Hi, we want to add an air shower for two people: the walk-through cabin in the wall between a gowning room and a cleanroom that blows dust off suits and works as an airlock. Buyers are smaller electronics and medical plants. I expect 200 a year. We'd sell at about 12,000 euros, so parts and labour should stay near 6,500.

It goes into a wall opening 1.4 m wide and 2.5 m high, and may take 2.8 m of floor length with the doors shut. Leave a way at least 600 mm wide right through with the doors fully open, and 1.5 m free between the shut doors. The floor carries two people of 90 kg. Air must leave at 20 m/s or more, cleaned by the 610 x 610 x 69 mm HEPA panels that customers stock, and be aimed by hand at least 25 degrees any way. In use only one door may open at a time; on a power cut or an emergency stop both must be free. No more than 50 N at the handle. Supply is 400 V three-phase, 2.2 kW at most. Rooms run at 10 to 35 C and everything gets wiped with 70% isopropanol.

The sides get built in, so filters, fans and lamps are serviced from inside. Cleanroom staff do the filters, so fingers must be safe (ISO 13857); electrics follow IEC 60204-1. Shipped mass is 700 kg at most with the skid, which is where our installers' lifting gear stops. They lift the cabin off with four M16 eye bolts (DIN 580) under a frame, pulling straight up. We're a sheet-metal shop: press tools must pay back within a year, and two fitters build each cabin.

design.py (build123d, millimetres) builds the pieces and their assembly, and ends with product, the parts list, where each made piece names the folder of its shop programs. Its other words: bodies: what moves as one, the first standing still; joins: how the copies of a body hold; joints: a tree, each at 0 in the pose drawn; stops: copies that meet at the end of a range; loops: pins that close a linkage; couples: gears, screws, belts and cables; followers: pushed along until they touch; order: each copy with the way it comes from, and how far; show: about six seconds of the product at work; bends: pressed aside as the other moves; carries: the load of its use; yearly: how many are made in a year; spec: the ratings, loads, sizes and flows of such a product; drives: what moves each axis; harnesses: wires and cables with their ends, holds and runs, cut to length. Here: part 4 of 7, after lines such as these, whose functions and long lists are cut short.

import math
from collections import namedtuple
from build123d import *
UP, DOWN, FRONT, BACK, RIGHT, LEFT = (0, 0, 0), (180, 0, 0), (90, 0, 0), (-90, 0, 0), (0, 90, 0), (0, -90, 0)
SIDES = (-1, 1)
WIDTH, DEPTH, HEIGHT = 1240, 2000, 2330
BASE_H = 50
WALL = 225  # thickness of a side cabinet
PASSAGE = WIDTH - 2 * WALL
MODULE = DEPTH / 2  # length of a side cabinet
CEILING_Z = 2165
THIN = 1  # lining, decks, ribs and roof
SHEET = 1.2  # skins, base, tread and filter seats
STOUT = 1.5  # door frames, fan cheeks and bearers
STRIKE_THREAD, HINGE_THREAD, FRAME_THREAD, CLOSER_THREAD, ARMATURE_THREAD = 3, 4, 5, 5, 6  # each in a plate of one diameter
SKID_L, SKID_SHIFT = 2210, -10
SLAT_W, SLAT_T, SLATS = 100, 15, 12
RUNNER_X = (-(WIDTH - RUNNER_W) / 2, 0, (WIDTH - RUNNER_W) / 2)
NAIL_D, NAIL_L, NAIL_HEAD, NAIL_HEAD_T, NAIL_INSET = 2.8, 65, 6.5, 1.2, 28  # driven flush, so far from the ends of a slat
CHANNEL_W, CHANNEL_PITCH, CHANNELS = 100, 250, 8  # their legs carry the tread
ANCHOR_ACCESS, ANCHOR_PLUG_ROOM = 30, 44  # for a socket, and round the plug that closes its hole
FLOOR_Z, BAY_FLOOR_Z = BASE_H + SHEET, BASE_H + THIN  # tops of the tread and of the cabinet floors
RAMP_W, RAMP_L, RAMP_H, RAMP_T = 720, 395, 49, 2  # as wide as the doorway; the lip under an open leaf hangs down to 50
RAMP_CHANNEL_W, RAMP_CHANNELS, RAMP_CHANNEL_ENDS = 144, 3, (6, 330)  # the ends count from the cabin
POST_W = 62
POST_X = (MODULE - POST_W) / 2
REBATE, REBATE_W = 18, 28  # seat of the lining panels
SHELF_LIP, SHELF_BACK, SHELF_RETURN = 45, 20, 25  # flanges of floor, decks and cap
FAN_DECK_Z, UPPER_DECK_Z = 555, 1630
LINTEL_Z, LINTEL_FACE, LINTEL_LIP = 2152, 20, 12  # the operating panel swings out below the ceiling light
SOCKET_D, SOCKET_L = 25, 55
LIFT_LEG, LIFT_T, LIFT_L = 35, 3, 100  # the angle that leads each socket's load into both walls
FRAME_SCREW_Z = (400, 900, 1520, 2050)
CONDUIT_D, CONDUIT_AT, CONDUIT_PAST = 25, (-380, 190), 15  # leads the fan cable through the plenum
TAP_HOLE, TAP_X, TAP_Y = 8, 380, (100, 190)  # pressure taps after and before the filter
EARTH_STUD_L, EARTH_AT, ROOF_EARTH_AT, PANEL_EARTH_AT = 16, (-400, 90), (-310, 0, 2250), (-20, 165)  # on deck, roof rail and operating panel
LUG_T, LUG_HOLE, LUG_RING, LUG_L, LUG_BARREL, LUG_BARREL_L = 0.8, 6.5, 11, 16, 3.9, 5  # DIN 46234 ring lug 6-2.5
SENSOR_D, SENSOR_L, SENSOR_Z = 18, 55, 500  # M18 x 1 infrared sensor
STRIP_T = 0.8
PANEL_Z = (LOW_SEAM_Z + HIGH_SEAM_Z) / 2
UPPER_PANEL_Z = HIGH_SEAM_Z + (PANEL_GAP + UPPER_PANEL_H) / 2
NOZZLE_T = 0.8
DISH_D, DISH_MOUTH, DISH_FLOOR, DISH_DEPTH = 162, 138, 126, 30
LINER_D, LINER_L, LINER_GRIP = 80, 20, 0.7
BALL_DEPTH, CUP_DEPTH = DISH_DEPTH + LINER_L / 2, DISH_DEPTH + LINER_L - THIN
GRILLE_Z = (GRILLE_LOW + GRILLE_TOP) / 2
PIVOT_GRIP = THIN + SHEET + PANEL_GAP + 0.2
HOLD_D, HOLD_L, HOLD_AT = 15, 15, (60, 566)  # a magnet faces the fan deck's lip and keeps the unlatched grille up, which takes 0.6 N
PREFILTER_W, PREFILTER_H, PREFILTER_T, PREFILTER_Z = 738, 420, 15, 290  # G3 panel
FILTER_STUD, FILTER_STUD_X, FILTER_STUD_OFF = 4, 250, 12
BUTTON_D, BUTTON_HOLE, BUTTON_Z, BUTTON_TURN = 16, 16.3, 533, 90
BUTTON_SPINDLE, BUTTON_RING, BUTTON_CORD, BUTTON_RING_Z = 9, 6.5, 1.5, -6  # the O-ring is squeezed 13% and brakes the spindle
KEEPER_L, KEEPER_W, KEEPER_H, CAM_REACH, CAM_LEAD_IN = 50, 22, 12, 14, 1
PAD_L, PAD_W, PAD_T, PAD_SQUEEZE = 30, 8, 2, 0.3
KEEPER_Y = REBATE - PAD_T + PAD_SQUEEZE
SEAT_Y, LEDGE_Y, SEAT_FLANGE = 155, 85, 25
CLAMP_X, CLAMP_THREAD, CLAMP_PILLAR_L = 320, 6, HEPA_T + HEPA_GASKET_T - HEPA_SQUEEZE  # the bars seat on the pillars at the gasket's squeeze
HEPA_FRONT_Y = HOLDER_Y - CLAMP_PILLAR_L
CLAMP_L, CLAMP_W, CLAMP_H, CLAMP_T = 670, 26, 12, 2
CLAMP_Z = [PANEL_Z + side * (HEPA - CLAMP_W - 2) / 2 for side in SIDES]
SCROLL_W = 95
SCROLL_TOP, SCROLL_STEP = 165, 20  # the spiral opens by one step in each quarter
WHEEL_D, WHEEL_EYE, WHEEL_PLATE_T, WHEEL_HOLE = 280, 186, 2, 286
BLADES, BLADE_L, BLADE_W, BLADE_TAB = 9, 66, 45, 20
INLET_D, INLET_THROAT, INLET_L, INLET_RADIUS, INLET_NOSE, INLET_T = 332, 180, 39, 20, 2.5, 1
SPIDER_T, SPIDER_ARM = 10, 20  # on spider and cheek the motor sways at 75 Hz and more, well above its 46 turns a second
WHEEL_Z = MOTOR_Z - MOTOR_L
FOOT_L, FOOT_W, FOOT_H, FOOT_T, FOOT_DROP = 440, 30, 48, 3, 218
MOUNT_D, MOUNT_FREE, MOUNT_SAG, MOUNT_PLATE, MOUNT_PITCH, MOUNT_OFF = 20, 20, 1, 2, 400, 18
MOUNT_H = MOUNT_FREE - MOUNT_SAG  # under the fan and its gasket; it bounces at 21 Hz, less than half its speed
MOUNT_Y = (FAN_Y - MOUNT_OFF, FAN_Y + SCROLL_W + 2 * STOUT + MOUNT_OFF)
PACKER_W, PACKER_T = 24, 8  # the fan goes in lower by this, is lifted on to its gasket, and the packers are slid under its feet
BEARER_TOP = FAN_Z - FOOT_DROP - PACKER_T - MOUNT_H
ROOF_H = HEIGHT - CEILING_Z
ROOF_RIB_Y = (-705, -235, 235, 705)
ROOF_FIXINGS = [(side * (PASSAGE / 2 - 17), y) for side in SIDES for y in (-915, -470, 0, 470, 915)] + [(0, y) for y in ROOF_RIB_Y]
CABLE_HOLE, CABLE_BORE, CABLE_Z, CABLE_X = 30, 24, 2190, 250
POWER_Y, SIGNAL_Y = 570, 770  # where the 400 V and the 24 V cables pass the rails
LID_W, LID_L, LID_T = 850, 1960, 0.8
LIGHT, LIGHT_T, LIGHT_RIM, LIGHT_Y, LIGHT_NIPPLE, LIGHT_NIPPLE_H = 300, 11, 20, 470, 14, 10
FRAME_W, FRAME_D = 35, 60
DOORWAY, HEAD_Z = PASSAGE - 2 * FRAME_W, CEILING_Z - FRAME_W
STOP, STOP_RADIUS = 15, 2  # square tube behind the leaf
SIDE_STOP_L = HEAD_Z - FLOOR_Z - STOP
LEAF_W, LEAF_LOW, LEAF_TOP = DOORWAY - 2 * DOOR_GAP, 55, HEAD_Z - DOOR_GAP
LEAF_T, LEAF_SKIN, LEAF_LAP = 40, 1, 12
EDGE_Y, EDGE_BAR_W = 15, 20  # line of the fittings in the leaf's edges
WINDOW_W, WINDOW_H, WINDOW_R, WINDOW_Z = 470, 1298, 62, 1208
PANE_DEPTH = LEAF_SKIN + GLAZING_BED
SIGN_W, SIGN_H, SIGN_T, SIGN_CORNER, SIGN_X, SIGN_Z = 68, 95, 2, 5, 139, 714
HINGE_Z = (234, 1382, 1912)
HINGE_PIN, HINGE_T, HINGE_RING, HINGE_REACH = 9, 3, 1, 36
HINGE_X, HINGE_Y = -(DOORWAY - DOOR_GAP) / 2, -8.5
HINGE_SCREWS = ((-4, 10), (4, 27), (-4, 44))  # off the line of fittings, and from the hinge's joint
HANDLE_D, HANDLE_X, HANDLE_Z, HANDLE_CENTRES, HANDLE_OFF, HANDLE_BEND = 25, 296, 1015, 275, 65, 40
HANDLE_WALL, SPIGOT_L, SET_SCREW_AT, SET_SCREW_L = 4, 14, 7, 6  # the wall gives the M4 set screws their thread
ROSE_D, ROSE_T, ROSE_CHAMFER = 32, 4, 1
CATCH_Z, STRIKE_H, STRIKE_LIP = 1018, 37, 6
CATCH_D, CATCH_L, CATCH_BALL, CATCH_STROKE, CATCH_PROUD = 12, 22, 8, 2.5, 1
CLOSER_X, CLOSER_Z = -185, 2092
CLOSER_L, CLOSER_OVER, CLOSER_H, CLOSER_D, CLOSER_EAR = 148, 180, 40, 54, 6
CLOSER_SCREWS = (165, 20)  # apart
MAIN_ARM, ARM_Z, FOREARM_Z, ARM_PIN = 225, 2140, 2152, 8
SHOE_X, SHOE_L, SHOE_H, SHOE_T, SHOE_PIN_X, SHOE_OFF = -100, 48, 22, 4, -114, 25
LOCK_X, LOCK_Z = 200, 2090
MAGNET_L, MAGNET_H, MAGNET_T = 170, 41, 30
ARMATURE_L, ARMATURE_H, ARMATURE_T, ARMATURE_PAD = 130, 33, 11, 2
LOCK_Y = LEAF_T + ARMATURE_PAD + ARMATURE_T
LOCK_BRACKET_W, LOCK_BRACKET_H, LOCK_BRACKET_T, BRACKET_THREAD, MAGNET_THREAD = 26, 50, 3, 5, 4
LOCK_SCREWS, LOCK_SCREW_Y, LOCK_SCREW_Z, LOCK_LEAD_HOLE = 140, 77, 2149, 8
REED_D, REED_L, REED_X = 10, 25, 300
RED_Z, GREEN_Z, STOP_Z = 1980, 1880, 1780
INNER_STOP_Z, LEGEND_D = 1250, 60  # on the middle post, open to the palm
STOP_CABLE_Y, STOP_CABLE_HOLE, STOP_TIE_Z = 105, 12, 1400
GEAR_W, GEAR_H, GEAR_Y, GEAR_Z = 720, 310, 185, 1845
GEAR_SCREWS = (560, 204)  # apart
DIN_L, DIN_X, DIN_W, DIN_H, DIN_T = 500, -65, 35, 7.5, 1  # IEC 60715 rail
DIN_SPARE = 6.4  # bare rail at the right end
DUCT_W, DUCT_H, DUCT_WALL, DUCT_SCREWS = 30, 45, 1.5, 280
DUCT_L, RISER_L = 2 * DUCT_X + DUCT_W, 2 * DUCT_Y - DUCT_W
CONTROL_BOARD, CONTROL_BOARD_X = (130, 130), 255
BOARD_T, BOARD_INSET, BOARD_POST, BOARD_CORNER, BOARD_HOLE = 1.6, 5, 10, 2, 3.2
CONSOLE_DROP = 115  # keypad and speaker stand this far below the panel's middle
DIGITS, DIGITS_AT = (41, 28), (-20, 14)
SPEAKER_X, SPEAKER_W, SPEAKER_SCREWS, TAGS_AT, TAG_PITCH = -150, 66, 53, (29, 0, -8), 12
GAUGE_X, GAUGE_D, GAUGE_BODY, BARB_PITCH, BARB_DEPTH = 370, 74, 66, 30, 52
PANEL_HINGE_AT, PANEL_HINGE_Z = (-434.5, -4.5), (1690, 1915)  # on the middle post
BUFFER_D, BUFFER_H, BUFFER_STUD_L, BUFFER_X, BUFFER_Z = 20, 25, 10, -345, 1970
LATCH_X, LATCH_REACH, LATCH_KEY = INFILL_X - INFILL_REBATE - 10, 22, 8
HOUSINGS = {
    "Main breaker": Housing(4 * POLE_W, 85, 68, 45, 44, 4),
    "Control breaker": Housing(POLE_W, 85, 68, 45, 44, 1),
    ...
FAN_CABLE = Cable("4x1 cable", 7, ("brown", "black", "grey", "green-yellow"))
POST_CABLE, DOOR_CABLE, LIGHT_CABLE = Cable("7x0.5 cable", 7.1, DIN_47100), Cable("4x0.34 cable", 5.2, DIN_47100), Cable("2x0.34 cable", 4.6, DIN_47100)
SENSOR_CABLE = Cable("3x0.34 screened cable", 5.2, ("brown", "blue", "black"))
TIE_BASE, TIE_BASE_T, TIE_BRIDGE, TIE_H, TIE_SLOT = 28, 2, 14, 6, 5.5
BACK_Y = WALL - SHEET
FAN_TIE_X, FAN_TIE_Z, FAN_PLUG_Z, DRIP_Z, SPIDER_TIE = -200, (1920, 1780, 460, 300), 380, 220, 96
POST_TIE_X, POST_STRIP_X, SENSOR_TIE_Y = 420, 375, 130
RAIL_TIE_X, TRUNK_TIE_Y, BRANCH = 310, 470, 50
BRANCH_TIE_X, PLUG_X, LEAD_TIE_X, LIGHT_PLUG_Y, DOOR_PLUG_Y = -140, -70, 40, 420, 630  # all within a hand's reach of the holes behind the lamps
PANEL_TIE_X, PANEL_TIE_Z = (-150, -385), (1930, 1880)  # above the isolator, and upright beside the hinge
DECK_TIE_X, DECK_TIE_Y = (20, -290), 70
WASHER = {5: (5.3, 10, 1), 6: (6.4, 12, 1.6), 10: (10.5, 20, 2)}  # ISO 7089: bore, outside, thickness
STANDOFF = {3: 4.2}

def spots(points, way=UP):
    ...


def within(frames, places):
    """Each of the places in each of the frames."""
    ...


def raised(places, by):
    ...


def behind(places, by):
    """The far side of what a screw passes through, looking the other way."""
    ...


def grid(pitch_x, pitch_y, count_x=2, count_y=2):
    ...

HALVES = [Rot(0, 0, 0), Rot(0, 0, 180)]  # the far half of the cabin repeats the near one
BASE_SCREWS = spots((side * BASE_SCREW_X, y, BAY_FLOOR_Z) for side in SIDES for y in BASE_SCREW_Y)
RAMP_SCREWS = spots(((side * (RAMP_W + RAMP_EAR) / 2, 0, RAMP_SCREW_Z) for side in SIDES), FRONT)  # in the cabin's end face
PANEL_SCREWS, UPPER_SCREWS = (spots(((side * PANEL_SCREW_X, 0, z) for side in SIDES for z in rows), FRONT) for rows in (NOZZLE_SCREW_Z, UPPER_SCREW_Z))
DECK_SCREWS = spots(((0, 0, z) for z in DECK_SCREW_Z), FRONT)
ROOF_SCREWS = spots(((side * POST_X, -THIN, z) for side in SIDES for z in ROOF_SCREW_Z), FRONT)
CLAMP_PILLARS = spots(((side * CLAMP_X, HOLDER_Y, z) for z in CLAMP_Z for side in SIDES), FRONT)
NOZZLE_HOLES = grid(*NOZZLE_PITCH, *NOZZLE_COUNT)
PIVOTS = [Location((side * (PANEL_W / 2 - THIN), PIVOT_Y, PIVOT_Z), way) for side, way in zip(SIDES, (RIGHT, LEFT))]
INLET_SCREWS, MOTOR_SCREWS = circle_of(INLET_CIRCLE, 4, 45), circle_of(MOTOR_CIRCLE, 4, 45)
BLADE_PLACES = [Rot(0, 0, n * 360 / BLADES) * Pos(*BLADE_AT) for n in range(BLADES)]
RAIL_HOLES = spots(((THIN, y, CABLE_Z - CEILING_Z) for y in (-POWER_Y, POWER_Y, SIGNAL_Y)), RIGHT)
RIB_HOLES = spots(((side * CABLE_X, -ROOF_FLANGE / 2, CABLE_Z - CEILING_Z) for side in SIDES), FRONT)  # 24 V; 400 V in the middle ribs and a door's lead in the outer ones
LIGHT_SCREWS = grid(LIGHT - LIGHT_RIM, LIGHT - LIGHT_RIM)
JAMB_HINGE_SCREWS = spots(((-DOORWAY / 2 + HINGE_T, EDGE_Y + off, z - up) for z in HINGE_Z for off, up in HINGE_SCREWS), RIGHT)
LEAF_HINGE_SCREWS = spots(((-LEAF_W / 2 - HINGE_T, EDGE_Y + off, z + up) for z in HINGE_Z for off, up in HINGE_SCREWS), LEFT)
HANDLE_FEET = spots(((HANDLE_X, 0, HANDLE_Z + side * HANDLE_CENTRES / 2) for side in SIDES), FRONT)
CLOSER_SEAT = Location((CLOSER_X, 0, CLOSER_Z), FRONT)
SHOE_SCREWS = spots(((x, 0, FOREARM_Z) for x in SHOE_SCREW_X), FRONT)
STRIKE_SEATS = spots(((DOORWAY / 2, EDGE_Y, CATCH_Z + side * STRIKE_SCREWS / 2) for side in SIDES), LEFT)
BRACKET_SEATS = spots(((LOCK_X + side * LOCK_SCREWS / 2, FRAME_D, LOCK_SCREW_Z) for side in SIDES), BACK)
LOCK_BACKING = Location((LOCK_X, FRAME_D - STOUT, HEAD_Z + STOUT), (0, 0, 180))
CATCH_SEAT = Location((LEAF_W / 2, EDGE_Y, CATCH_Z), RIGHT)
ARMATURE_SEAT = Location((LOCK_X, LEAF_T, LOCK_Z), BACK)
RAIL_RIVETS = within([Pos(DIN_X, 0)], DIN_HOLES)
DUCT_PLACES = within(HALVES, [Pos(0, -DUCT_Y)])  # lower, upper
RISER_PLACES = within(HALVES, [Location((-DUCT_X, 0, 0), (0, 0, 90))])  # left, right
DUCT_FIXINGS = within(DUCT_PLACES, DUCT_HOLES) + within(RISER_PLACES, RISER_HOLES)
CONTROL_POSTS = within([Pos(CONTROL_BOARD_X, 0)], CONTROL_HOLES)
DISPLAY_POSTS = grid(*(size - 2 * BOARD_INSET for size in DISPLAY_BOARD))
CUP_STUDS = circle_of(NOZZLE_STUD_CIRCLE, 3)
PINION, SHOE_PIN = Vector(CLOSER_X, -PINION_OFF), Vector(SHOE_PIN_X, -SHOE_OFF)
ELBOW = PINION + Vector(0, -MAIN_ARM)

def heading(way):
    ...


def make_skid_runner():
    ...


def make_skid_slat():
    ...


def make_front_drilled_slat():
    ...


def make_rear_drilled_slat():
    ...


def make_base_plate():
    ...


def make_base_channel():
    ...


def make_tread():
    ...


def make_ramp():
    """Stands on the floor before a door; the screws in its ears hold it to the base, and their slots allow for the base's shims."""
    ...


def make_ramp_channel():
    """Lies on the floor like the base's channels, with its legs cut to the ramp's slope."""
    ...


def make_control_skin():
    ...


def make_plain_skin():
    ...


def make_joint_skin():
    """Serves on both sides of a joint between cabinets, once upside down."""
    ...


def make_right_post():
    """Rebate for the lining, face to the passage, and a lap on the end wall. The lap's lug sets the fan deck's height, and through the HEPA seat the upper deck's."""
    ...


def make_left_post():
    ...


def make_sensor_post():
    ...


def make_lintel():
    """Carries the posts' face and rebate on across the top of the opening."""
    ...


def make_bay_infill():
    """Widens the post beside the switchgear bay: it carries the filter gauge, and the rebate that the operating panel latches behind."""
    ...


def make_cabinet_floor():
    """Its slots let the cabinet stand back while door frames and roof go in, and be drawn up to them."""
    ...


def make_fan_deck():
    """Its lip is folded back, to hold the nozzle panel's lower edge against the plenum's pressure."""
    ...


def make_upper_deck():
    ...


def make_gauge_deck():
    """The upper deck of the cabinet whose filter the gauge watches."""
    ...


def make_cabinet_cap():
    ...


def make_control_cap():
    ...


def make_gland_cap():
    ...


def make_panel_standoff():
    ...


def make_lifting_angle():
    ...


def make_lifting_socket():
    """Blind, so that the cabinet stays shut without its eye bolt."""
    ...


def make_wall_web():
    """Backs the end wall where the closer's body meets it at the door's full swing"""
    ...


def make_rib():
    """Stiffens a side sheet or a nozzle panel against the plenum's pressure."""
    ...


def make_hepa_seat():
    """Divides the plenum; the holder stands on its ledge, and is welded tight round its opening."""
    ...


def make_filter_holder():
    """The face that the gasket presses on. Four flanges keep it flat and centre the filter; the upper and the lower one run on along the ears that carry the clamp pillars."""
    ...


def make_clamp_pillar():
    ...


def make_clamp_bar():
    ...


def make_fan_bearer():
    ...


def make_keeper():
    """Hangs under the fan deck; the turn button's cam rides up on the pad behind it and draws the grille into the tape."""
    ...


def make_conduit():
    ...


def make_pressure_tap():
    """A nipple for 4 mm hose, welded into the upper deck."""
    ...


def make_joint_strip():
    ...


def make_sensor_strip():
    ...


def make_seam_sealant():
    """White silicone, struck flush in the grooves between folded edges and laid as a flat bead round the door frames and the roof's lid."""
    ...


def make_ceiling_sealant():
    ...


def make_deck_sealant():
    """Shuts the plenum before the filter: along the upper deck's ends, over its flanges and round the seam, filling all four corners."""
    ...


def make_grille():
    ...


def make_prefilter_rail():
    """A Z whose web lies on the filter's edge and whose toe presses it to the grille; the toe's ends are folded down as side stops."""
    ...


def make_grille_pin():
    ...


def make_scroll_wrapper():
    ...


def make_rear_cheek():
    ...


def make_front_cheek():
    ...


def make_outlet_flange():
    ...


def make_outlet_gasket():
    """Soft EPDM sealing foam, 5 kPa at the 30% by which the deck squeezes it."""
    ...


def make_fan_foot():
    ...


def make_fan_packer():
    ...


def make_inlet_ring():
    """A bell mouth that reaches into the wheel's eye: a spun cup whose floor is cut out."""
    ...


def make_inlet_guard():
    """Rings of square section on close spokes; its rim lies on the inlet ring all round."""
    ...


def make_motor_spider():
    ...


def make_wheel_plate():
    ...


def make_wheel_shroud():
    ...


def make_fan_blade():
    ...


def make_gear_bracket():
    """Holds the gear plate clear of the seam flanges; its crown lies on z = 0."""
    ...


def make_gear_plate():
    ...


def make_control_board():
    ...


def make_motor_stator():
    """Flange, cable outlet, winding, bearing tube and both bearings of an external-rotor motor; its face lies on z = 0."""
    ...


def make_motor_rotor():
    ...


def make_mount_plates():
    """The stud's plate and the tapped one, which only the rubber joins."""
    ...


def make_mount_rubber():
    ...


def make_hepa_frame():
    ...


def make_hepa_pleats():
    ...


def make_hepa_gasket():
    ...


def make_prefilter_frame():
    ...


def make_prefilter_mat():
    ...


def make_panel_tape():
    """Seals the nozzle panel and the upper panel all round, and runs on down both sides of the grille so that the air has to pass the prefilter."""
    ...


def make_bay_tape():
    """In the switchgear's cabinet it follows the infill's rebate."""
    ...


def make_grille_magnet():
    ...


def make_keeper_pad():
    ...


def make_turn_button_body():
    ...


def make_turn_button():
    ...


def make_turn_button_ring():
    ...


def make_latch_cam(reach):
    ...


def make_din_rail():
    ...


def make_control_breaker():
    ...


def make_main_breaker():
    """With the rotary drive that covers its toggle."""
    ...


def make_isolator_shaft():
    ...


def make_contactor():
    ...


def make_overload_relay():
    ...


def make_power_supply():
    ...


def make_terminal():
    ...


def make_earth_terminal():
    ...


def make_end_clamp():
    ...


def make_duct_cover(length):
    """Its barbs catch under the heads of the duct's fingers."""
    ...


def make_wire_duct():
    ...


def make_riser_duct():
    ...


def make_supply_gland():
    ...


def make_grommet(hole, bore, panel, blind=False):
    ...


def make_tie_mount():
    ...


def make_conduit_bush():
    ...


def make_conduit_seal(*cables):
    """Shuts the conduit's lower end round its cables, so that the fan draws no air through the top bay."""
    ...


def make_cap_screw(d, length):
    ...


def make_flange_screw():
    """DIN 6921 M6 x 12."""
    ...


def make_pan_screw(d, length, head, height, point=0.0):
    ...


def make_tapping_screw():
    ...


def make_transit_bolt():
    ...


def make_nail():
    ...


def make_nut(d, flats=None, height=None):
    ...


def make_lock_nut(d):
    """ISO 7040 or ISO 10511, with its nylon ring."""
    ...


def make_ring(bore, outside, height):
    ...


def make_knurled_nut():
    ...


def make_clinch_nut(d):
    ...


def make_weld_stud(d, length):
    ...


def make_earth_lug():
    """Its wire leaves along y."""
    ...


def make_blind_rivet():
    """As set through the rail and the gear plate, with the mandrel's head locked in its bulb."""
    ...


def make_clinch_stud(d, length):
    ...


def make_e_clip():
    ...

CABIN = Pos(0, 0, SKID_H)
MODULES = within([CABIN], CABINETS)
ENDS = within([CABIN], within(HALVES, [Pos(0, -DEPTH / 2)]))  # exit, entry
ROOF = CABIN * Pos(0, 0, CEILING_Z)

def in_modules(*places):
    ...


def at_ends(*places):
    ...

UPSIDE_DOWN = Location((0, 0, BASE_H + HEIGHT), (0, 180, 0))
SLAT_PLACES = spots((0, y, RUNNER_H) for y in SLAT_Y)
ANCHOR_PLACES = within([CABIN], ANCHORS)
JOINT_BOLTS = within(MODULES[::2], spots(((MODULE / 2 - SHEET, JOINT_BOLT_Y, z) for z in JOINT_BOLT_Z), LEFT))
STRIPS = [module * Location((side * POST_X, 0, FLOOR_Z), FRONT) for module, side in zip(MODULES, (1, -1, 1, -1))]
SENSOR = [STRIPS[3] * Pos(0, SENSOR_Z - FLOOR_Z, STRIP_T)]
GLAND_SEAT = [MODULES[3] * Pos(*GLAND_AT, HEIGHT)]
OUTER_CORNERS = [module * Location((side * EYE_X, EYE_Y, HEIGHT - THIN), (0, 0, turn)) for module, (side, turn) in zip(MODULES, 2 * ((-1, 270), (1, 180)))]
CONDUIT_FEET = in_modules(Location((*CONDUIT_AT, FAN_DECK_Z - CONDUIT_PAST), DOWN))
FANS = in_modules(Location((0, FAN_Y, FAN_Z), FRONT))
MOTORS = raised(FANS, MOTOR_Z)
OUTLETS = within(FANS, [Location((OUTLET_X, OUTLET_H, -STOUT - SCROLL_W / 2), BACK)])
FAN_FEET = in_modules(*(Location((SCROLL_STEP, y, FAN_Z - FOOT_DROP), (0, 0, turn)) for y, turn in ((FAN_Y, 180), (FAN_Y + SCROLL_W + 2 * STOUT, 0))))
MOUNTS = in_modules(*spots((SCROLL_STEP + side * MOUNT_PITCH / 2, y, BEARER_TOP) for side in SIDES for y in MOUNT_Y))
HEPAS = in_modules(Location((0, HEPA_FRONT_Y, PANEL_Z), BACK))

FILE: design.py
CLAMP_BARS = in_modules(*spots(((0, HEPA_FRONT_Y, z) for z in CLAMP_Z), FRONT))

NOZZLE_PANELS, UPPER_PANELS, GRILLES, BUTTONS = (in_modules(Location((0, 0, z), FRONT)) for z in (PANEL_Z, UPPER_PANEL_Z, GRILLE_Z, BUTTON_Z))
NOZZLES = behind(within(NOZZLE_PANELS, NOZZLE_HOLES), 0)
BALLS = raised(NOZZLES, BALL_DEPTH)
NOZZLE_STUDS = within(raised(NOZZLES, DISH_DEPTH), CUP_STUDS)
PREFILTERS = in_modules(Location((0, THIN, PREFILTER_Z), BACK))
FILTER_RAILS = within(within(PREFILTERS, HALVES), [Pos(0, PREFILTER_H / 2)])
FILTER_STUDS = within(FILTER_RAILS, spots((side * FILTER_STUD_X, FILTER_STUD_OFF, 0) for side in SIDES))

LIGHTS = behind(within([ROOF], grid(0, 2 * LIGHT_Y, 1, 2)), THIN)
ROOF_RAILS = within(within([ROOF], HALVES), [Pos(-PASSAGE / 2, 0)])
ROOF_RIBS = within([ROOF], spots((0, y, 0) for y in ROOF_RIB_Y))
ROOF_POINTS = within([ROOF], [Pos(*point) for point in ROOF_FIXINGS])

NUT_PLATES = at_ends(*(Location((side * PASSAGE / 2, FRAME_D / 2, z), way) for side, way in zip(SIDES, (RIGHT, LEFT)) for z in FRAME_SCREW_Z))
HINGES = at_ends(*spots((HINGE_X, HINGE_Y, z) for z in HINGE_Z))
HINGE_BAR_Z = [(HINGE_Z[0] + HINGE_Z[-1]) / 2 + side * HINGE_SCREWS[1][1] for side in SIDES]
WINDOWS = at_ends(Location((0, 0, WINDOW_Z), FRONT), Location((0, LEAF_T, WINDOW_Z), BACK))
OUTER_FEET, INNER_FEET = at_ends(*HANDLE_FEET), behind(at_ends(*HANDLE_FEET), LEAF_T)
CATCHES, ARMATURES = at_ends(CATCH_SEAT), at_ends(ARMATURE_SEAT)
CLOSERS, SHOES = at_ends(Pos(PINION.X, PINION.Y, CLOSER_Z)), at_ends(Pos(SHOE_PIN.X, SHOE_PIN.Y, FOREARM_Z))
LOCK_BRACKETS = at_ends(Pos(LOCK_X, FRAME_D, LOCK_Z + MAGNET_H / 2))

CONSOLE = [UPPER_PANELS[3] * Pos(0, -CONSOLE_DROP)]
RED_LAMPS, GREEN_LAMPS, OUTER_STOPS = (at_ends(Location(((WIDTH - WALL) / 2, 0, z), FRONT)) for z in (RED_Z, GREEN_Z, STOP_Z))
STOPS = OUTER_STOPS + [STRIPS[3] * Pos(0, INNER_STOP_Z - FLOOR_Z, STRIP_T)]
SPEAKER, GAUGE = within(CONSOLE, [Pos(SPEAKER_X, 0)]), [MODULES[3] * Location((GAUGE_X, 0, GEAR_Z), FRONT)]
PANEL_HINGES = within(MODULES[3:], spots((*PANEL_HINGE_AT, z) for z in PANEL_HINGE_Z))
PANEL_LATCH = [UPPER_PANELS[3] * Location((LATCH_X, 0, 0), (0, 0, -90))]
PANEL_BUFFER = [MODULES[3] * Location((BUFFER_X, 0, BUFFER_Z), FRONT)]
SPEAKER_FIXINGS = within(SPEAKER, grid(SPEAKER_SCREWS, SPEAKER_SCREWS))
GEAR = [MODULES[3] * Location((0, GEAR_Y, GEAR_Z), FRONT)]
GEAR_FIXINGS = within(GEAR, grid(*GEAR_SCREWS))
EARTH_STUDS = [
    *in_modules(Pos(*EARTH_AT, UPPER_DECK_Z + THIN)),
    MODULES[3] * Location(ROOF_EARTH_AT, BACK),
    *behind(within(CONSOLE, [Pos(*PANEL_EARTH_AT) * Rot(0, 0, -90)]), THIN),
]
EARTH_SEATS = raised(EARTH_STUDS, 1 + WASHER[6][2])

# The rail from left to right: each device's mark and its piece.
PHASES = ("U", "V", "W")
RAIL_ROW = {
    "E1": "End clamp",
    "PE6": "Earth terminal",
    "PE4": "Earth terminal",
    "Q1": "Main breaker",
    "Q2": "Control breaker",
    "K1": "Contactor",
    **{f"F{n}": "Overload relay" for n in (1, 2, 3, 4)},
    **{f"X{n}{suffix}": piece for n in (4, 3, 2, 1) for suffix, piece in (("", "Terminal"), ("PE", "Earth terminal"))},
    **{f"PE{n}": "Earth terminal" for n in (3, 2, 1, 5)},
    "E2": "End clamp",
    "G1": "Power supply",
    "E3": "End clamp",
}
RAIL_WIDTHS = [HOUSINGS[piece].width for piece in RAIL_ROW.values()]
RAIL_X = {mark: DIN_X + DIN_L / 2 - DIN_SPARE - sum(RAIL_WIDTHS[n:]) + RAIL_WIDTHS[n] / 2 for n, mark in enumerate(RAIL_ROW)}
ISOLATOR = [MODULES[3] * Location((RAIL_X["Q1"], 0, GEAR_Z), FRONT)]


def on_rail(device):
    return within(GEAR, [Pos(RAIL_X[mark], 0, DIN_H) for mark, piece in RAIL_ROW.items() if piece == device])


def on_back(x, z, turn=0):
    """A place on a cabinet's side sheet; a tie mount's x axis lies along its cable."""
    return Location((x, BACK_Y, z), FRONT) * Rot(0, 0, turn)


def on_ceiling(x, y, turn=0):
    return ROOF * Location((x, y, 0), (0, 0, turn))


FAN_TIES = [on_back(FAN_TIE_X, CABLE_Z), *(on_back(CONDUIT_AT[0], z, 90) for z in FAN_TIE_Z)]
POST_TIES = [on_back(POST_TIE_X, z, 90) for z in (STOP_Z, (GREEN_Z + RED_Z) / 2)]
ROOF_TIES = {
    **{f"{row} {column}": on_ceiling(i * RAIL_TIE_X, j * POWER_Y) for j, row in zip(SIDES, ("front", "rear")) for i, column in enumerate(("left", "middle", "right"), -1)},
    **{f"power {n}": on_ceiling(CABLE_X, (n - 2) * TRUNK_TIE_Y, 90) for n in (1, 2, 3)},
    **{f"signal {n}": on_ceiling(-CABLE_X, (n - 2) * LIGHT_PLUG_Y - BRANCH, 90) for n in (1, 2, 3)},
    **{f"light {n}": on_ceiling(BRANCH_TIE_X, side * LIGHT_PLUG_Y) for n, side in enumerate(SIDES, 1)},
    **{f"lead {n}": on_ceiling(LEAD_TIE_X, side * DOOR_PLUG_Y) for n, side in enumerate(SIDES, 1)},
    **{f"door {n}": on_ceiling(BRANCH_TIE_X, side * DOOR_PLUG_Y) for n, side in enumerate(SIDES, 1)},
    **{f"rail {n}": on_ceiling(-side * RAIL_TIE_X, side * SIGNAL_Y) for n, side in enumerate(SIDES, 1)},
    "across": on_ceiling(0, -SIGNAL_Y),
}

PLACES = {
    # Skid and base
    "Skid runner": spots((x, SKID_SHIFT, 0) for x in RUNNER_X),
    "Skid slat": [SLAT_PLACES[0], *SLAT_PLACES[2:-2], SLAT_PLACES[-1]],
    "Front drilled slat": [SLAT_PLACES[1]],
    "Rear drilled slat": [SLAT_PLACES[-2]],
    "Nail": within(raised(SLAT_PLACES, SLAT_T), grid(WIDTH / 2 - NAIL_INSET, 0, 3, 1)),
    "Base plate": [CABIN],
    "Base channel": within([CABIN], grid(0, CHANNEL_PITCH, 1, CHANNELS)),
    "Base nut": behind(in_modules(*BASE_SCREWS), THIN + SHEET),
    "Transit bolt": raised(ANCHOR_PLACES, SHEET),
    "Transit washer": behind(ANCHOR_PLACES, SLAT_T),
    "Transit nut": behind(ANCHOR_PLACES, SLAT_T + WASHER[10][2]),
    "Anchor plug": raised(ANCHOR_PLACES, BASE_H),
    "Tread": raised([CABIN], BASE_H),
    "Ramp": ENDS,
    "Ramp channel": at_ends(*grid((RAMP_W - RAMP_CHANNEL_W) / (RAMP_CHANNELS - 1), 0, RAMP_CHANNELS, 1)),
    "Ramp nut": behind(at_ends(*RAMP_SCREWS), SHEET),
    "Ramp screw": raised(at_ends(*RAMP_SCREWS), RAMP_T),
    # Cabinets
    "Plain skin": MODULES[::2],
    "Joint skin": [module * turn for module, turn in zip(MODULES, 2 * [Pos(0, 0), UPSIDE_DOWN])],
    "Control skin": MODULES[1::2],
    "Left post": MODULES[:3],
    "Sensor post": MODULES[3:],
    "Right post": MODULES,
    "Lintel": raised(MODULES, LINTEL_Z),
    "Bay infill": MODULES[3:],
    "Cabinet floor": raised(MODULES, BASE_H),
    "Fan deck": raised(MODULES, FAN_DECK_Z),
    "Upper deck": raised(MODULES[:3], UPPER_DECK_Z),
    "Gauge deck": raised(MODULES[3:], UPPER_DECK_Z),
    "Cabinet cap": raised(MODULES[::2], HEIGHT),
    "Control cap": raised(MODULES[1:2], HEIGHT),
    "Gland cap": raised(MODULES[3:], HEIGHT),
    "Lifting angle": within(OUTER_CORNERS, [Pos(*2 * [-LIFT_T - SOCKET_D / 2], -SHELF_BACK)]),
    "Lifting socket": OUTER_CORNERS,
    "Rib": in_modules(*(Location((side * MODULE / 4, WALL - SHEET, PANEL_Z), (0, 0, 180)) for side in SIDES)),
    "Wall web": within(MODULES[::2], [Location((0, 0, CLOSER_Z), (0, 180, 0))]),
    "HEPA seat": MODULES,
    "Filter holder": in_modules(Location((0, SEAT_Y, PANEL_Z), FRONT)),
    "Fan bearer": in_modules(*spots((SCROLL_STEP + side * MOUNT_PITCH / 2, 0, BAY_FLOOR_Z) for side in SIDES)),
    "Keeper": in_modules(Pos(0, KEEPER_Y, FAN_DECK_Z)),
    "Keeper pad": in_modules(Location((0, KEEPER_Y + STOUT, FAN_DECK_Z - KEEPER_H + PAD_W / 2), BACK)),
    "Conduit": in_modules(Pos(*CONDUIT_AT, FAN_DECK_Z - CONDUIT_PAST)),
    "Conduit bush": in_modules(Pos(*CONDUIT_AT, UPPER_DECK_Z + CONDUIT_PAST)),
    "Conduit seal": CONDUIT_FEET[:3],
    "Twin conduit seal": CONDUIT_FEET[3:],
    "Deck grommet": [MODULES[3] * Pos(-POST_X, STOP_CABLE_Y, UPPER_DECK_Z + THIN)],
    "Pressure tap": within(MODULES[3:], spots((TAP_X, y, UPPER_DECK_Z + THIN) for y in TAP_Y)),
    "Earth stud": EARTH_STUDS[:4],
    "Roof earth stud": EARTH_STUDS[4:5],
    "Panel earth stud": EARTH_STUDS[5:],
    "Earth washer": raised(EARTH_STUDS, 1),
    "Earth lug": EARTH_SEATS,
    "Earth nut": raised(EARTH_SEATS, LUG_T),
    "Cabinet tie mount": in_modules(*FAN_TIES),
    "Post tie mount": within(MODULES[::-2], POST_TIES) + [MODULES[1] * on_back(POST_STRIP_X - TIE_BASE, CABLE_Z)],
    "Panel standoff": raised(in_modules(*PANEL_SCREWS), -REBATE),
    "Upper standoff": raised(within(MODULES[:3], UPPER_SCREWS), -REBATE),
    "Deck standoff": raised(in_modules(*DECK_SCREWS), -REBATE),
    "Roof nut": behind(in_modules(*ROOF_SCREWS), THIN + SHEET),
    "Clamp pillar": in_modules(*CLAMP_PILLARS),
    "Bearer nut": behind(MOUNTS, STOUT),
    "Base screw": in_modules(*BASE_SCREWS),
    "Joint bolt": JOINT_BOLTS,
    "Joint nut": behind(JOINT_BOLTS, 2 * SHEET),
    "Joint strip": STRIPS[:3],
    "Sensor strip": STRIPS[3:],
    "Seam sealant": [CABIN],
    "Deck sealant": raised(MODULES, UPPER_DECK_Z),
    "Ceiling sealant": raised([ROOF], -THIN),
    # Switchgear
    "Gear bracket": within(raised(GEAR, -STOUT), grid(GEAR_SCREWS[0], 0, 2, 1)),
    "Gear plate": GEAR,
    "Plate nut": behind(GEAR_FIXINGS, STOUT + SHEET),
    "Plate screw": GEAR_FIXINGS,
    "DIN rail": within(GEAR, [Pos(DIN_X, 0)]),
    "Rail rivet": within(raised(GEAR, DIN_T), RAIL_RIVETS),
    "Wire duct": within(GEAR, DUCT_PLACES),
    "Riser duct": within(GEAR, RISER_PLACES),
    "Duct cover": within(GEAR, DUCT_PLACES),
    "Riser cover": within(GEAR, RISER_PLACES),
    "Gear screw": within(raised(GEAR, DUCT_WALL), DUCT_FIXINGS),
    "Main breaker": on_rail("Main breaker"),
    "Isolator shaft": ISOLATOR,
    "Control breaker": on_rail("Control breaker"),
    "Contactor": on_rail("Contactor"),
    "Overload relay": on_rail("Overload relay"),
    "Power supply": on_rail("Power supply"),
    "Terminal": on_rail("Terminal"),
    "Earth terminal": on_rail("Earth terminal"),
    "End clamp": on_rail("End clamp"),
    "Board standoff": within(raised(GEAR, -STOUT), CONTROL_POSTS),
    "Control board": within(GEAR, [Pos(CONTROL_BOARD_X, 0, BOARD_POST - STOUT)]),
    "Board screw": within(raised(GEAR, BOARD_POST - STOUT + BOARD_T), CONTROL_POSTS),
    "Supply gland": GLAND_SEAT,
    "Gland nut": behind(GLAND_SEAT, THIN),
    # Fans
    "Front cheek": raised(FANS, -STOUT),
    "Scroll wrapper": raised(FANS, -STOUT),
    "Rear cheek": raised(FANS, -SCROLL_W - 2 * STOUT),
    "Outlet flange": OUTLETS,
    "Outlet gasket": raised(OUTLETS, 1),
    "Fan foot": FAN_FEET,
    "Cheek nut": behind(within(FANS, INLET_SCREWS), STOUT),
    "Inlet ring": behind(FANS, 0),
    "Inlet guard": raised(FANS, INLET_T),
    "Motor spider": MOTORS,
    "Inlet screw": within(raised(MOTORS, SPIDER_T), INLET_SCREWS),
    "Motor stator": MOTORS,
    "Motor rotor": MOTORS,
    "Stator screw": within(raised(MOTORS, SPIDER_T), MOTOR_SCREWS),
    "Wheel plate": raised(FANS, WHEEL_Z - WHEEL_PLATE_T),
    "Fan blade": within(within(FANS, BLADE_PLACES), [Location((0, 0, WHEEL_Z + BLADE_W / 2), RIGHT)]),
    "Wheel shroud": raised(FANS, WHEEL_Z + BLADE_W),

    "Wheel screw": behind(within(raised(FANS, WHEEL_Z), MOTOR_SCREWS), WHEEL_PLATE_T),
    "Mount plates": MOUNTS,
    "Mount rubber": MOUNTS,
    "Fan packer": in_modules(*spots((SCROLL_STEP + side * MOUNT_PITCH / 2, sum(MOUNT_Y) / 2, BEARER_TOP + MOUNT_H) for side in SIDES)),
    "Mount screw": raised(MOUNTS, MOUNT_H + PACKER_T + FOOT_T),
    # Filters
    "HEPA frame": HEPAS,
    "HEPA pleats": HEPAS,
    "HEPA gasket": HEPAS,
    "Clamp bar": CLAMP_BARS,
    "Clamp screw": within(raised(CLAMP_BARS, CLAMP_T), grid(2 * CLAMP_X, 0, 2, 1)),
    "Grille": GRILLES,
    "Grille magnet": in_modules(Location((HOLD_AT[0], THIN, HOLD_AT[1]), BACK)),
    "Prefilter frame": PREFILTERS,
    "Prefilter mat": PREFILTERS,
    "Prefilter rail": FILTER_RAILS,
    "Prefilter stud": raised(FILTER_STUDS, -THIN),
    "Knurled nut": raised(FILTER_STUDS, THIN),
    "Grille pin": in_modules(*PIVOTS),
    "Pivot washer": behind(in_modules(*PIVOTS), THIN + 0.5),
    "Pivot clip": behind(in_modules(*PIVOTS), PIVOT_GRIP + 0.05),
    "Turn button body": BUTTONS,
    "Turn button": BUTTONS,
    "Turn button O-ring": raised(BUTTONS, BUTTON_RING_Z),
    "Turn button cam": BUTTONS,
    "Turn button nut": behind(BUTTONS, THIN),
    # Lining and nozzles
    "Panel tape": raised(NOZZLE_PANELS[:3], -REBATE),
    "Bay tape": raised(NOZZLE_PANELS[3:], -REBATE),
    "Nozzle panel": NOZZLE_PANELS,
    "Panel stiffener": in_modules(Pos(0, THIN, PANEL_Z)),
    "Upper panel": UPPER_PANELS[:3],
    "Operating panel": UPPER_PANELS[3:],
    "Panel screw": in_modules(*PANEL_SCREWS, *DECK_SCREWS),
    "Upper screw": within(MODULES[:3], UPPER_SCREWS),
    "Nozzle dish": NOZZLES,
    "Nozzle ball": BALLS,
    "Nozzle liner": BALLS,
    "Nozzle cup": raised(NOZZLES, THIN),
    "Nozzle stud": NOZZLE_STUDS,
    "Nozzle nut": raised(NOZZLE_STUDS, LINER_L + NOZZLE_T),
    # Roof
    "Roof header": raised(ENDS, CEILING_Z),
    "Roof rail": ROOF_RAILS,
    "Roof rib": ROOF_RIBS,
    "Roof screw": in_modules(*ROOF_SCREWS),
    "Rail grommet": within(ROOF_RAILS, RAIL_HOLES),
    "Rib grommet": within(ROOF_RIBS, RIB_HOLES),
    "Header grommet": at_ends(Pos(CABLE_X, POST_W / 2, CEILING_Z + THIN)),
    "Ceiling": raised([ROOF], -THIN),
    "Ceiling stud": raised(ROOF_POINTS, -THIN),
    "Ceiling nut": raised(ROOF_POINTS, THIN),
    "Roof tie mount": list(ROOF_TIES.values()),
    "Roof lid": raised([ROOF], ROOF_H),
    "Lid screw": raised(ROOF_POINTS, ROOF_H + LID_T),
    "Light frame": LIGHTS,
    "Light diffuser": LIGHTS,
    "Light gasket": LIGHTS,
    "Light screw": within(raised(LIGHTS, 1), LIGHT_SCREWS),
    "Light nut": behind(within(LIGHTS, LIGHT_SCREWS), THIN),
    # Door frames
    "Hinge jamb": ENDS,
    "Strike jamb": ENDS,
    "Frame head": ENDS,
    "Side stop": at_ends(*spots((side * (DOORWAY - STOP) / 2, FRAME_D - STOP / 2, FLOOR_Z + SIDE_STOP_L / 2) for side in SIDES)),
    "Head stop": at_ends(Location((0, FRAME_D - STOP / 2, HEAD_Z - STOP / 2), RIGHT)),
    "Frame nut plate": NUT_PLATES,
    "Frame screw": behind(NUT_PLATES, SHEET),
    "Jamb hinge bar": at_ends(Location((-DOORWAY / 2 - STOUT, EDGE_Y, HINGE_BAR_Z[0]), LEFT)),
    "Strike backing": at_ends(Location((DOORWAY / 2 + STOUT, EDGE_Y, CATCH_Z), RIGHT)),
    "Shoe backing": at_ends(Location((SHOE_X, STOUT, FOREARM_Z), BACK)),
    "Door gasket": at_ends(Location((0, FRAME_D - STOP, FLOOR_Z), FRONT)),
    "Strike": at_ends(Pos(DOORWAY / 2, 0, CATCH_Z)),
    "Strike screw": raised(at_ends(*STRIKE_SEATS), STOUT),
    "Lock bracket": LOCK_BRACKETS,
    "Lock backing": at_ends(LOCK_BACKING),
    "Bracket screw": raised(at_ends(*BRACKET_SEATS), LOCK_BRACKET_T),
    "Lock grommet": at_ends(Location((LOCK_X, FRAME_D + LOCK_BRACKET_T, LOCK_SCREW_Z), BACK)),
    "Lock magnet": at_ends(Pos(LOCK_X, LOCK_Y, LOCK_Z)),
    "Magnet screw": within(LOCK_BRACKETS, spots((side * LOCK_SCREWS / 2, LOCK_SCREW_Y - FRAME_D, LOCK_BRACKET_T) for side in SIDES)),
    "Reed switch": at_ends(Location((REED_X, EDGE_Y, HEAD_Z), DOWN)),
    # Door leaves
    "Outer door skin": ENDS,
    "Inner door skin": ENDS,
    "Door core": ENDS,
    "Window liner": within(WINDOWS[::2], HALVES),
    "Leaf hinge bar": at_ends(Location((LEAF_SKIN + HINGE_THREAD - LEAF_W / 2, EDGE_Y, HINGE_BAR_Z[1]), LEFT)),
    "Closer backing": behind(at_ends(CLOSER_SEAT), LEAF_SKIN),
    "Armature backing": behind(ARMATURES, LEAF_SKIN),
    "Catch block": behind(CATCHES, LEAF_SKIN),
    "Pane": WINDOWS[::2],
    "Pane spacer": WINDOWS[::2],
    "Glazing gasket": WINDOWS[::2],
    "Glazing retainer": WINDOWS[1::2],
    "Door sign": at_ends(Location((SIGN_X, PANE_DEPTH, SIGN_Z), FRONT)),
    "Door sweep": at_ends(Location((0, LEAF_T - LEAF_SKIN, LEAF_LOW), DOWN)),
    "Hinge pin flag": HINGES,
    "Hinge ring": raised(HINGES, -HINGE_RING / 2),
    "Hinge door flag": HINGES,
    "Jamb hinge screw": at_ends(*JAMB_HINGE_SCREWS),
    "Leaf hinge screw": at_ends(*LEAF_HINGE_SCREWS),
    "Outer handle": at_ends(Location((HANDLE_X, -ROSE_T, HANDLE_Z), FRONT)),
    "Outer handle base": OUTER_FEET,
    "Inner handle": at_ends(Location((HANDLE_X, LEAF_T + ROSE_T, HANDLE_Z), BACK)),
    "Inner handle base": INNER_FEET,
    "Handle sleeve": behind(OUTER_FEET, LEAF_SKIN),
    "Handle bolt": raised(INNER_FEET, ROSE_T + SPIGOT_L),
    "Handle set screw": within(INNER_FEET, [Location((-HANDLE_D / 2, 0, ROSE_T + SET_SCREW_AT), LEFT)]),
    "Catch body": raised(CATCHES, CATCH_PROUD),
    "Catch ball": raised(CATCHES, CATCH_PROUD),
    "Armature": raised(ARMATURES, ARMATURE_PAD),
    "Armature pad": ARMATURES,
    "Armature screw": raised(ARMATURES, ARMATURE_PAD + ARMATURE_T - 0.5),
    "Reed magnet": at_ends(Pos(REED_X, EDGE_Y, LEAF_TOP)),
    "Closer body": CLOSERS,
    "Closer arm": CLOSERS,
    "Closer forearm": within(SHOES, [Rot(0, 0, heading(ELBOW - SHOE_PIN))]),
    "Closer shoe": SHOES,
    "Closer screw": within(raised(at_ends(CLOSER_SEAT), CLOSER_EAR), grid(*CLOSER_SCREWS)),
    "Shoe screw": raised(at_ends(*SHOE_SCREWS), SHOE_T),
    # Controls
    "Red lamp body": RED_LAMPS,
    "Red lamp lens": RED_LAMPS,
    "Red lamp nut": behind(RED_LAMPS, SHEET),
    "Green lamp body": GREEN_LAMPS,
    "Green lamp lens": GREEN_LAMPS,
    "Green lamp nut": behind(GREEN_LAMPS, SHEET),
    "Stop collar": OUTER_STOPS,
    "Stop legend": STOPS[-1:],
    "Stop body": STOPS,
    "Stop head": STOPS,
    "Stop nut": behind(OUTER_STOPS, SHEET) + behind(STOPS[-1:], STRIP_T + SHEET),
    "Stop contacts": STOPS,
    "Stop tie mount": [MODULES[3] * Location((SHEET - MODULE / 2, STOP_CABLE_Y, STOP_TIE_Z), RIGHT)],
    "Infrared sensor": SENSOR,
    "Sensor nut": behind(SENSOR, STRIP_T + SHEET),
    "Sensor tie mount": [MODULES[3] * Location((SHEET - MODULE / 2, SENSOR_TIE_Y, SENSOR_Z), RIGHT) * Rot(0, 0, 90)],
    "Keypad": CONSOLE,
    "Display standoff": behind(within(CONSOLE, DISPLAY_POSTS), 0),
    "Display board": raised(CONSOLE, -BOARD_POST - BOARD_T),
    "Digits": within(CONSOLE, [Pos(*DIGITS_AT, -BOARD_POST)]),
    "Display screw": behind(within(CONSOLE, DISPLAY_POSTS), BOARD_POST + BOARD_T),
    "Speaker": raised(SPEAKER, -THIN),
    "Speaker screw": SPEAKER_FIXINGS,
    "Speaker nut": behind(SPEAKER_FIXINGS, THIN + 2),
    "Filter gauge": GAUGE,
    "Gauge glass": GAUGE,
    "Gauge nut": behind(GAUGE, SHEET),
    "Panel tie mount": [MODULES[3] * Location((x, THIN, z), BACK) * Rot(0, 0, turn) for x, z, turn in zip(PANEL_TIE_X, PANEL_TIE_Z, (0, 90))],
    "Deck tie mount": within(MODULES[3:], spots((x, DECK_TIE_Y, UPPER_DECK_Z + THIN) for x in DECK_TIE_X)),
    "Post hinge flag": PANEL_HINGES,
    "Panel hinge flag": PANEL_HINGES,
    "Panel buffer": PANEL_BUFFER,
    "Buffer nut": behind(PANEL_BUFFER, THIN),
    "Panel latch body": PANEL_LATCH,
    "Panel latch": PANEL_LATCH,
    "Panel latch O-ring": raised(PANEL_LATCH, BUTTON_RING_Z),
    "Panel latch cam": PANEL_LATCH,
    "Panel latch nut": behind(PANEL_LATCH, THIN),
    "Isolator plate": ISOLATOR,
    "Isolator handle": ISOLATOR,
    "Isolator nut": behind(ISOLATOR, THIN),
}


def copies(name, piece):
    return [place * piece for place in PLACES[name]]


if __name__ == "__main__":
    assembly = Compound(children=[
        *copies("Skid runner", make_skid_runner()),  # Skid runner
        *copies("Skid slat", make_skid_slat()),  # Skid slat
        *copies("Front drilled slat", make_front_drilled_slat()),  # Front drilled slat
        *copies("Rear drilled slat", make_rear_drilled_slat()),  # Rear drilled slat
        *copies("Nail", make_nail()),  # Nail
        *copies("Base plate", make_base_plate()),  # Base plate
        *copies("Base channel", make_base_channel()),  # Base channel
        *copies("Base nut", make_clinch_nut(6)),  # Base nut
        *copies("Transit bolt", make_transit_bolt()),  # Transit bolt
        *copies("Transit washer", make_ring(*WASHER[10])),  # Transit washer
        *copies("Transit nut", make_nut(10)),  # Transit nut
        *copies("Anchor plug", make_grommet(ANCHOR_ACCESS, 24, SHEET, blind=True)),  # Anchor plug
        *copies("Tread", make_tread()),  # Tread
        *copies("Ramp", make_ramp()),  # Ramp
        *copies("Ramp channel", make_ramp_channel()),  # Ramp channel
        *copies("Ramp nut", make_clinch_nut(6)),  # Ramp nut
        *copies("Ramp screw", make_flange_screw()),  # Ramp screw
        *copies("Plain skin", make_plain_skin()),  # Plain skin
        *copies("Joint skin", make_joint_skin()),  # Joint skin
        *copies("Control skin", make_control_skin()),  # Control skin
        *copies("Left post", make_left_post()),  # Left post
        *copies("Sensor post", make_sensor_post()),  # Sensor post
        *copies("Right post", make_right_post()),  # Right post
        *copies("Lintel", make_lintel()),  # Lintel
        *copies("Bay infill", make_bay_infill()),  # Bay infill
        *copies("Cabinet floor", make_cabinet_floor()),  # Cabinet floor
        *copies("Fan deck", make_fan_deck()),  # Fan deck
        *copies("Upper deck", make_upper_deck()),  # Upper deck
        *copies("Gauge deck", make_gauge_deck()),  # Gauge deck
        *copies("Cabinet cap", make_cabinet_cap()),  # Cabinet cap
        *copies("Control cap", make_control_cap()),  # Control cap
        *copies("Gland cap", make_gland_cap()),  # Gland cap
        *copies("Lifting angle", make_lifting_angle()),  # Lifting angle
        *copies("Lifting socket", make_lifting_socket()),  # Lifting socket
        *copies("Rib", make_rib()),  # Rib
        *copies("Wall web", make_wall_web()),  # Wall web
        *copies("HEPA seat", make_hepa_seat()),  # HEPA seat
        *copies("Filter holder", make_filter_holder()),  # Filter holder
        *copies("Fan bearer", make_fan_bearer()),  # Fan bearer
        *copies("Keeper", make_keeper()),  # Keeper
        *copies("Keeper pad", make_keeper_pad()),  # Keeper pad
        *copies("Conduit", make_conduit()),  # Conduit
        *copies("Conduit bush", make_conduit_bush()),  # Conduit bush
        *copies("Conduit seal", make_conduit_seal(FAN_CABLE)),  # Conduit seal
        *copies("Twin conduit seal", make_conduit_seal(FAN_CABLE, SENSOR_CABLE)),  # Twin conduit seal
        *copies("Deck grommet", make_grommet(STOP_CABLE_HOLE, DOOR_CABLE.d, THIN)),  # Deck grommet
        *copies("Pressure tap", make_pressure_tap()),  # Pressure tap
        *copies("Earth stud", make_weld_stud(6, EARTH_STUD_L)),  # Earth stud
        *copies("Roof earth stud", make_weld_stud(6, EARTH_STUD_L)),  # Roof earth stud
        *copies("Panel earth stud", make_weld_stud(6, EARTH_STUD_L)),  # Panel earth stud
        *copies("Earth washer", make_ring(*WASHER[6])),  # Earth washer
        *copies("Earth lug", make_earth_lug()),  # Earth lug
        *copies("Earth nut", make_lock_nut(6)),  # Earth nut
        *copies("Cabinet tie mount", make_tie_mount()),  # Cabinet tie mount
        *copies("Post tie mount", make_tie_mount()),  # Post tie mount
        *copies("Panel standoff", make_panel_standoff()),  # Panel standoff
        *copies("Upper standoff", make_panel_standoff()),  # Upper standoff
        *copies("Deck standoff", make_panel_standoff()),  # Deck standoff
        *copies("Roof nut", make_clinch_nut(6)),  # Roof nut
        *copies("Clamp pillar", make_clamp_pillar()),  # Clamp pillar
        *copies("Bearer nut", make_clinch_nut(6)),  # Bearer nut
        *copies("Base screw", make_flange_screw()),  # Base screw
        *copies("Joint bolt", make_cap_screw(6, 12)),  # Joint bolt
        *copies("Joint nut", make_nut(6)),  # Joint nut
        *copies("Joint strip", make_joint_strip()),  # Joint strip
        *copies("Sensor strip", make_sensor_strip()),  # Sensor strip
        *copies("Seam sealant", make_seam_sealant()),  # Seam sealant
        *copies("Deck sealant", make_deck_sealant()),  # Deck sealant
        *copies("Ceiling sealant", make_ceiling_sealant()),  # Ceiling sealant
        *copies("Gear bracket", make_gear_bracket()),  # Gear bracket
        *copies("Gear plate", make_gear_plate()),  # Gear plate
        *copies("Plate nut", make_clinch_nut(6)),  # Plate nut
        *copies("Plate screw", make_flange_screw()),  # Plate screw
        *copies("DIN rail", make_din_rail()),  # DIN rail
        *copies("Rail rivet", make_blind_rivet()),  # Rail rivet
        *copies("Wire duct", make_wire_duct()),  # Wire duct
        *copies("Riser duct", make_riser_duct()),  # Riser duct
        *copies("Duct cover", make_duct_cover(DUCT_L)),  # Duct cover
        *copies("Riser cover", make_duct_cover(RISER_L)),  # Riser cover
        *copies("Gear screw", make_tapping_screw()),  # Gear screw
        *copies("Main breaker", make_main_breaker()),  # Main breaker
        *copies("Isolator shaft", make_isolator_shaft()),  # Isolator shaft
        *copies("Control breaker", make_control_breaker()),  # Control breaker
        *copies("Contactor", make_contactor()),  # Contactor
        *copies("Overload relay", make_overload_relay()),  # Overload relay
        *copies("Power supply", make_power_supply()),  # Power supply
        *copies("Terminal", make_terminal()),  # Terminal
        *copies("Earth terminal", make_earth_terminal()),  # Earth terminal
        *copies("End clamp", make_end_clamp()),  # End clamp
        *copies("Board standoff", make_ring(3, STANDOFF[3], BOARD_POST)),  # Board standoff
        *copies("Control board", make_control_board()),  # Control board
        *copies("Board screw", make_pan_screw(3, 6, 5.6, 2.4)),  # Board screw
        *copies("Supply gland", make_supply_gland()),  # Supply gland
        *copies("Gland nut", make_nut(20, 26, 6)),  # Gland nut
        *copies("Front cheek", make_front_cheek()),  # Front cheek
        *copies("Scroll wrapper", make_scroll_wrapper()),  # Scroll wrapper
        *copies("Rear cheek", make_rear_cheek()),  # Rear cheek
        *copies("Outlet flange", make_outlet_flange()),  # Outlet flange
        *copies("Outlet gasket", make_outlet_gasket()),  # Outlet gasket
        *copies("Fan foot", make_fan_foot()),  # Fan foot
        *copies("Cheek nut", make_clinch_nut(6)),  # Cheek nut
        *copies("Inlet ring", make_inlet_ring()),  # Inlet ring
        *copies("Inlet guard", make_inlet_guard()),  # Inlet guard
        *copies("Motor spider", make_motor_spider()),  # Motor spider
        *copies("Inlet screw", make_cap_screw(6, 20)),  # Inlet screw
        *copies("Motor stator", make_motor_stator()),  # Motor stator
        *copies("Motor rotor", make_motor_rotor()),  # Motor rotor
        *copies("Stator screw", make_cap_screw(5, 18)),  # Stator screw
        *copies("Wheel plate", make_wheel_plate()),  # Wheel plate
        *copies("Fan blade", make_fan_blade()),  # Fan blade
        *copies("Wheel shroud", make_wheel_shroud()),  # Wheel shroud
        *copies("Wheel screw", make_cap_screw(5, 10)),  # Wheel screw
        *copies("Mount plates", make_mount_plates()),  # Mount plates
        *copies("Mount rubber", make_mount_rubber()),  # Mount rubber
        *copies("Fan packer", make_fan_packer()),  # Fan packer
        *copies("Mount screw", make_cap_screw(6, 16)),  # Mount screw
        *copies("HEPA frame", make_hepa_frame()),  # HEPA frame
        *copies("HEPA pleats", make_hepa_pleats()),  # HEPA pleats
        *copies("HEPA gasket", make_hepa_gasket()),  # HEPA gasket
        *copies("Clamp bar", make_clamp_bar()),  # Clamp bar
        *copies("Clamp screw", make_flange_screw()),  # Clamp screw
        *copies("Grille", make_grille()),  # Grille
        *copies("Grille magnet", make_grille_magnet()),  # Grille magnet
        *copies("Prefilter frame", make_prefilter_frame()),  # Prefilter frame
        *copies("Prefilter mat", make_prefilter_mat()),  # Prefilter mat
        *copies("Prefilter rail", make_prefilter_rail()),  # Prefilter rail
        *copies("Prefilter stud", make_clinch_stud(FILTER_STUD, 12)),  # Prefilter stud
        *copies("Knurled nut", make_knurled_nut()),  # Knurled nut
        *copies("Grille pin", make_grille_pin()),  # Grille pin
        *copies("Pivot washer", make_ring(*WASHER[5])),  # Pivot washer
        *copies("Pivot clip", make_e_clip()),  # Pivot clip
        *copies("Turn button body", make_turn_button_body()),  # Turn button body
        *copies("Turn button", make_turn_button()),  # Turn button
        *copies("Turn button O-ring", make_turn_button_ring()),  # Turn button O-ring
        *copies("Turn button cam", make_latch_cam(CAM_REACH)),  # Turn button cam
        *copies("Turn button nut", make_nut(BUTTON_D, 19, 4)),  # Turn button nut
        *copies("Panel tape", make_panel_tape()),  # Panel tape
        *copies("Bay tape", make_bay_tape()),  # Bay tape
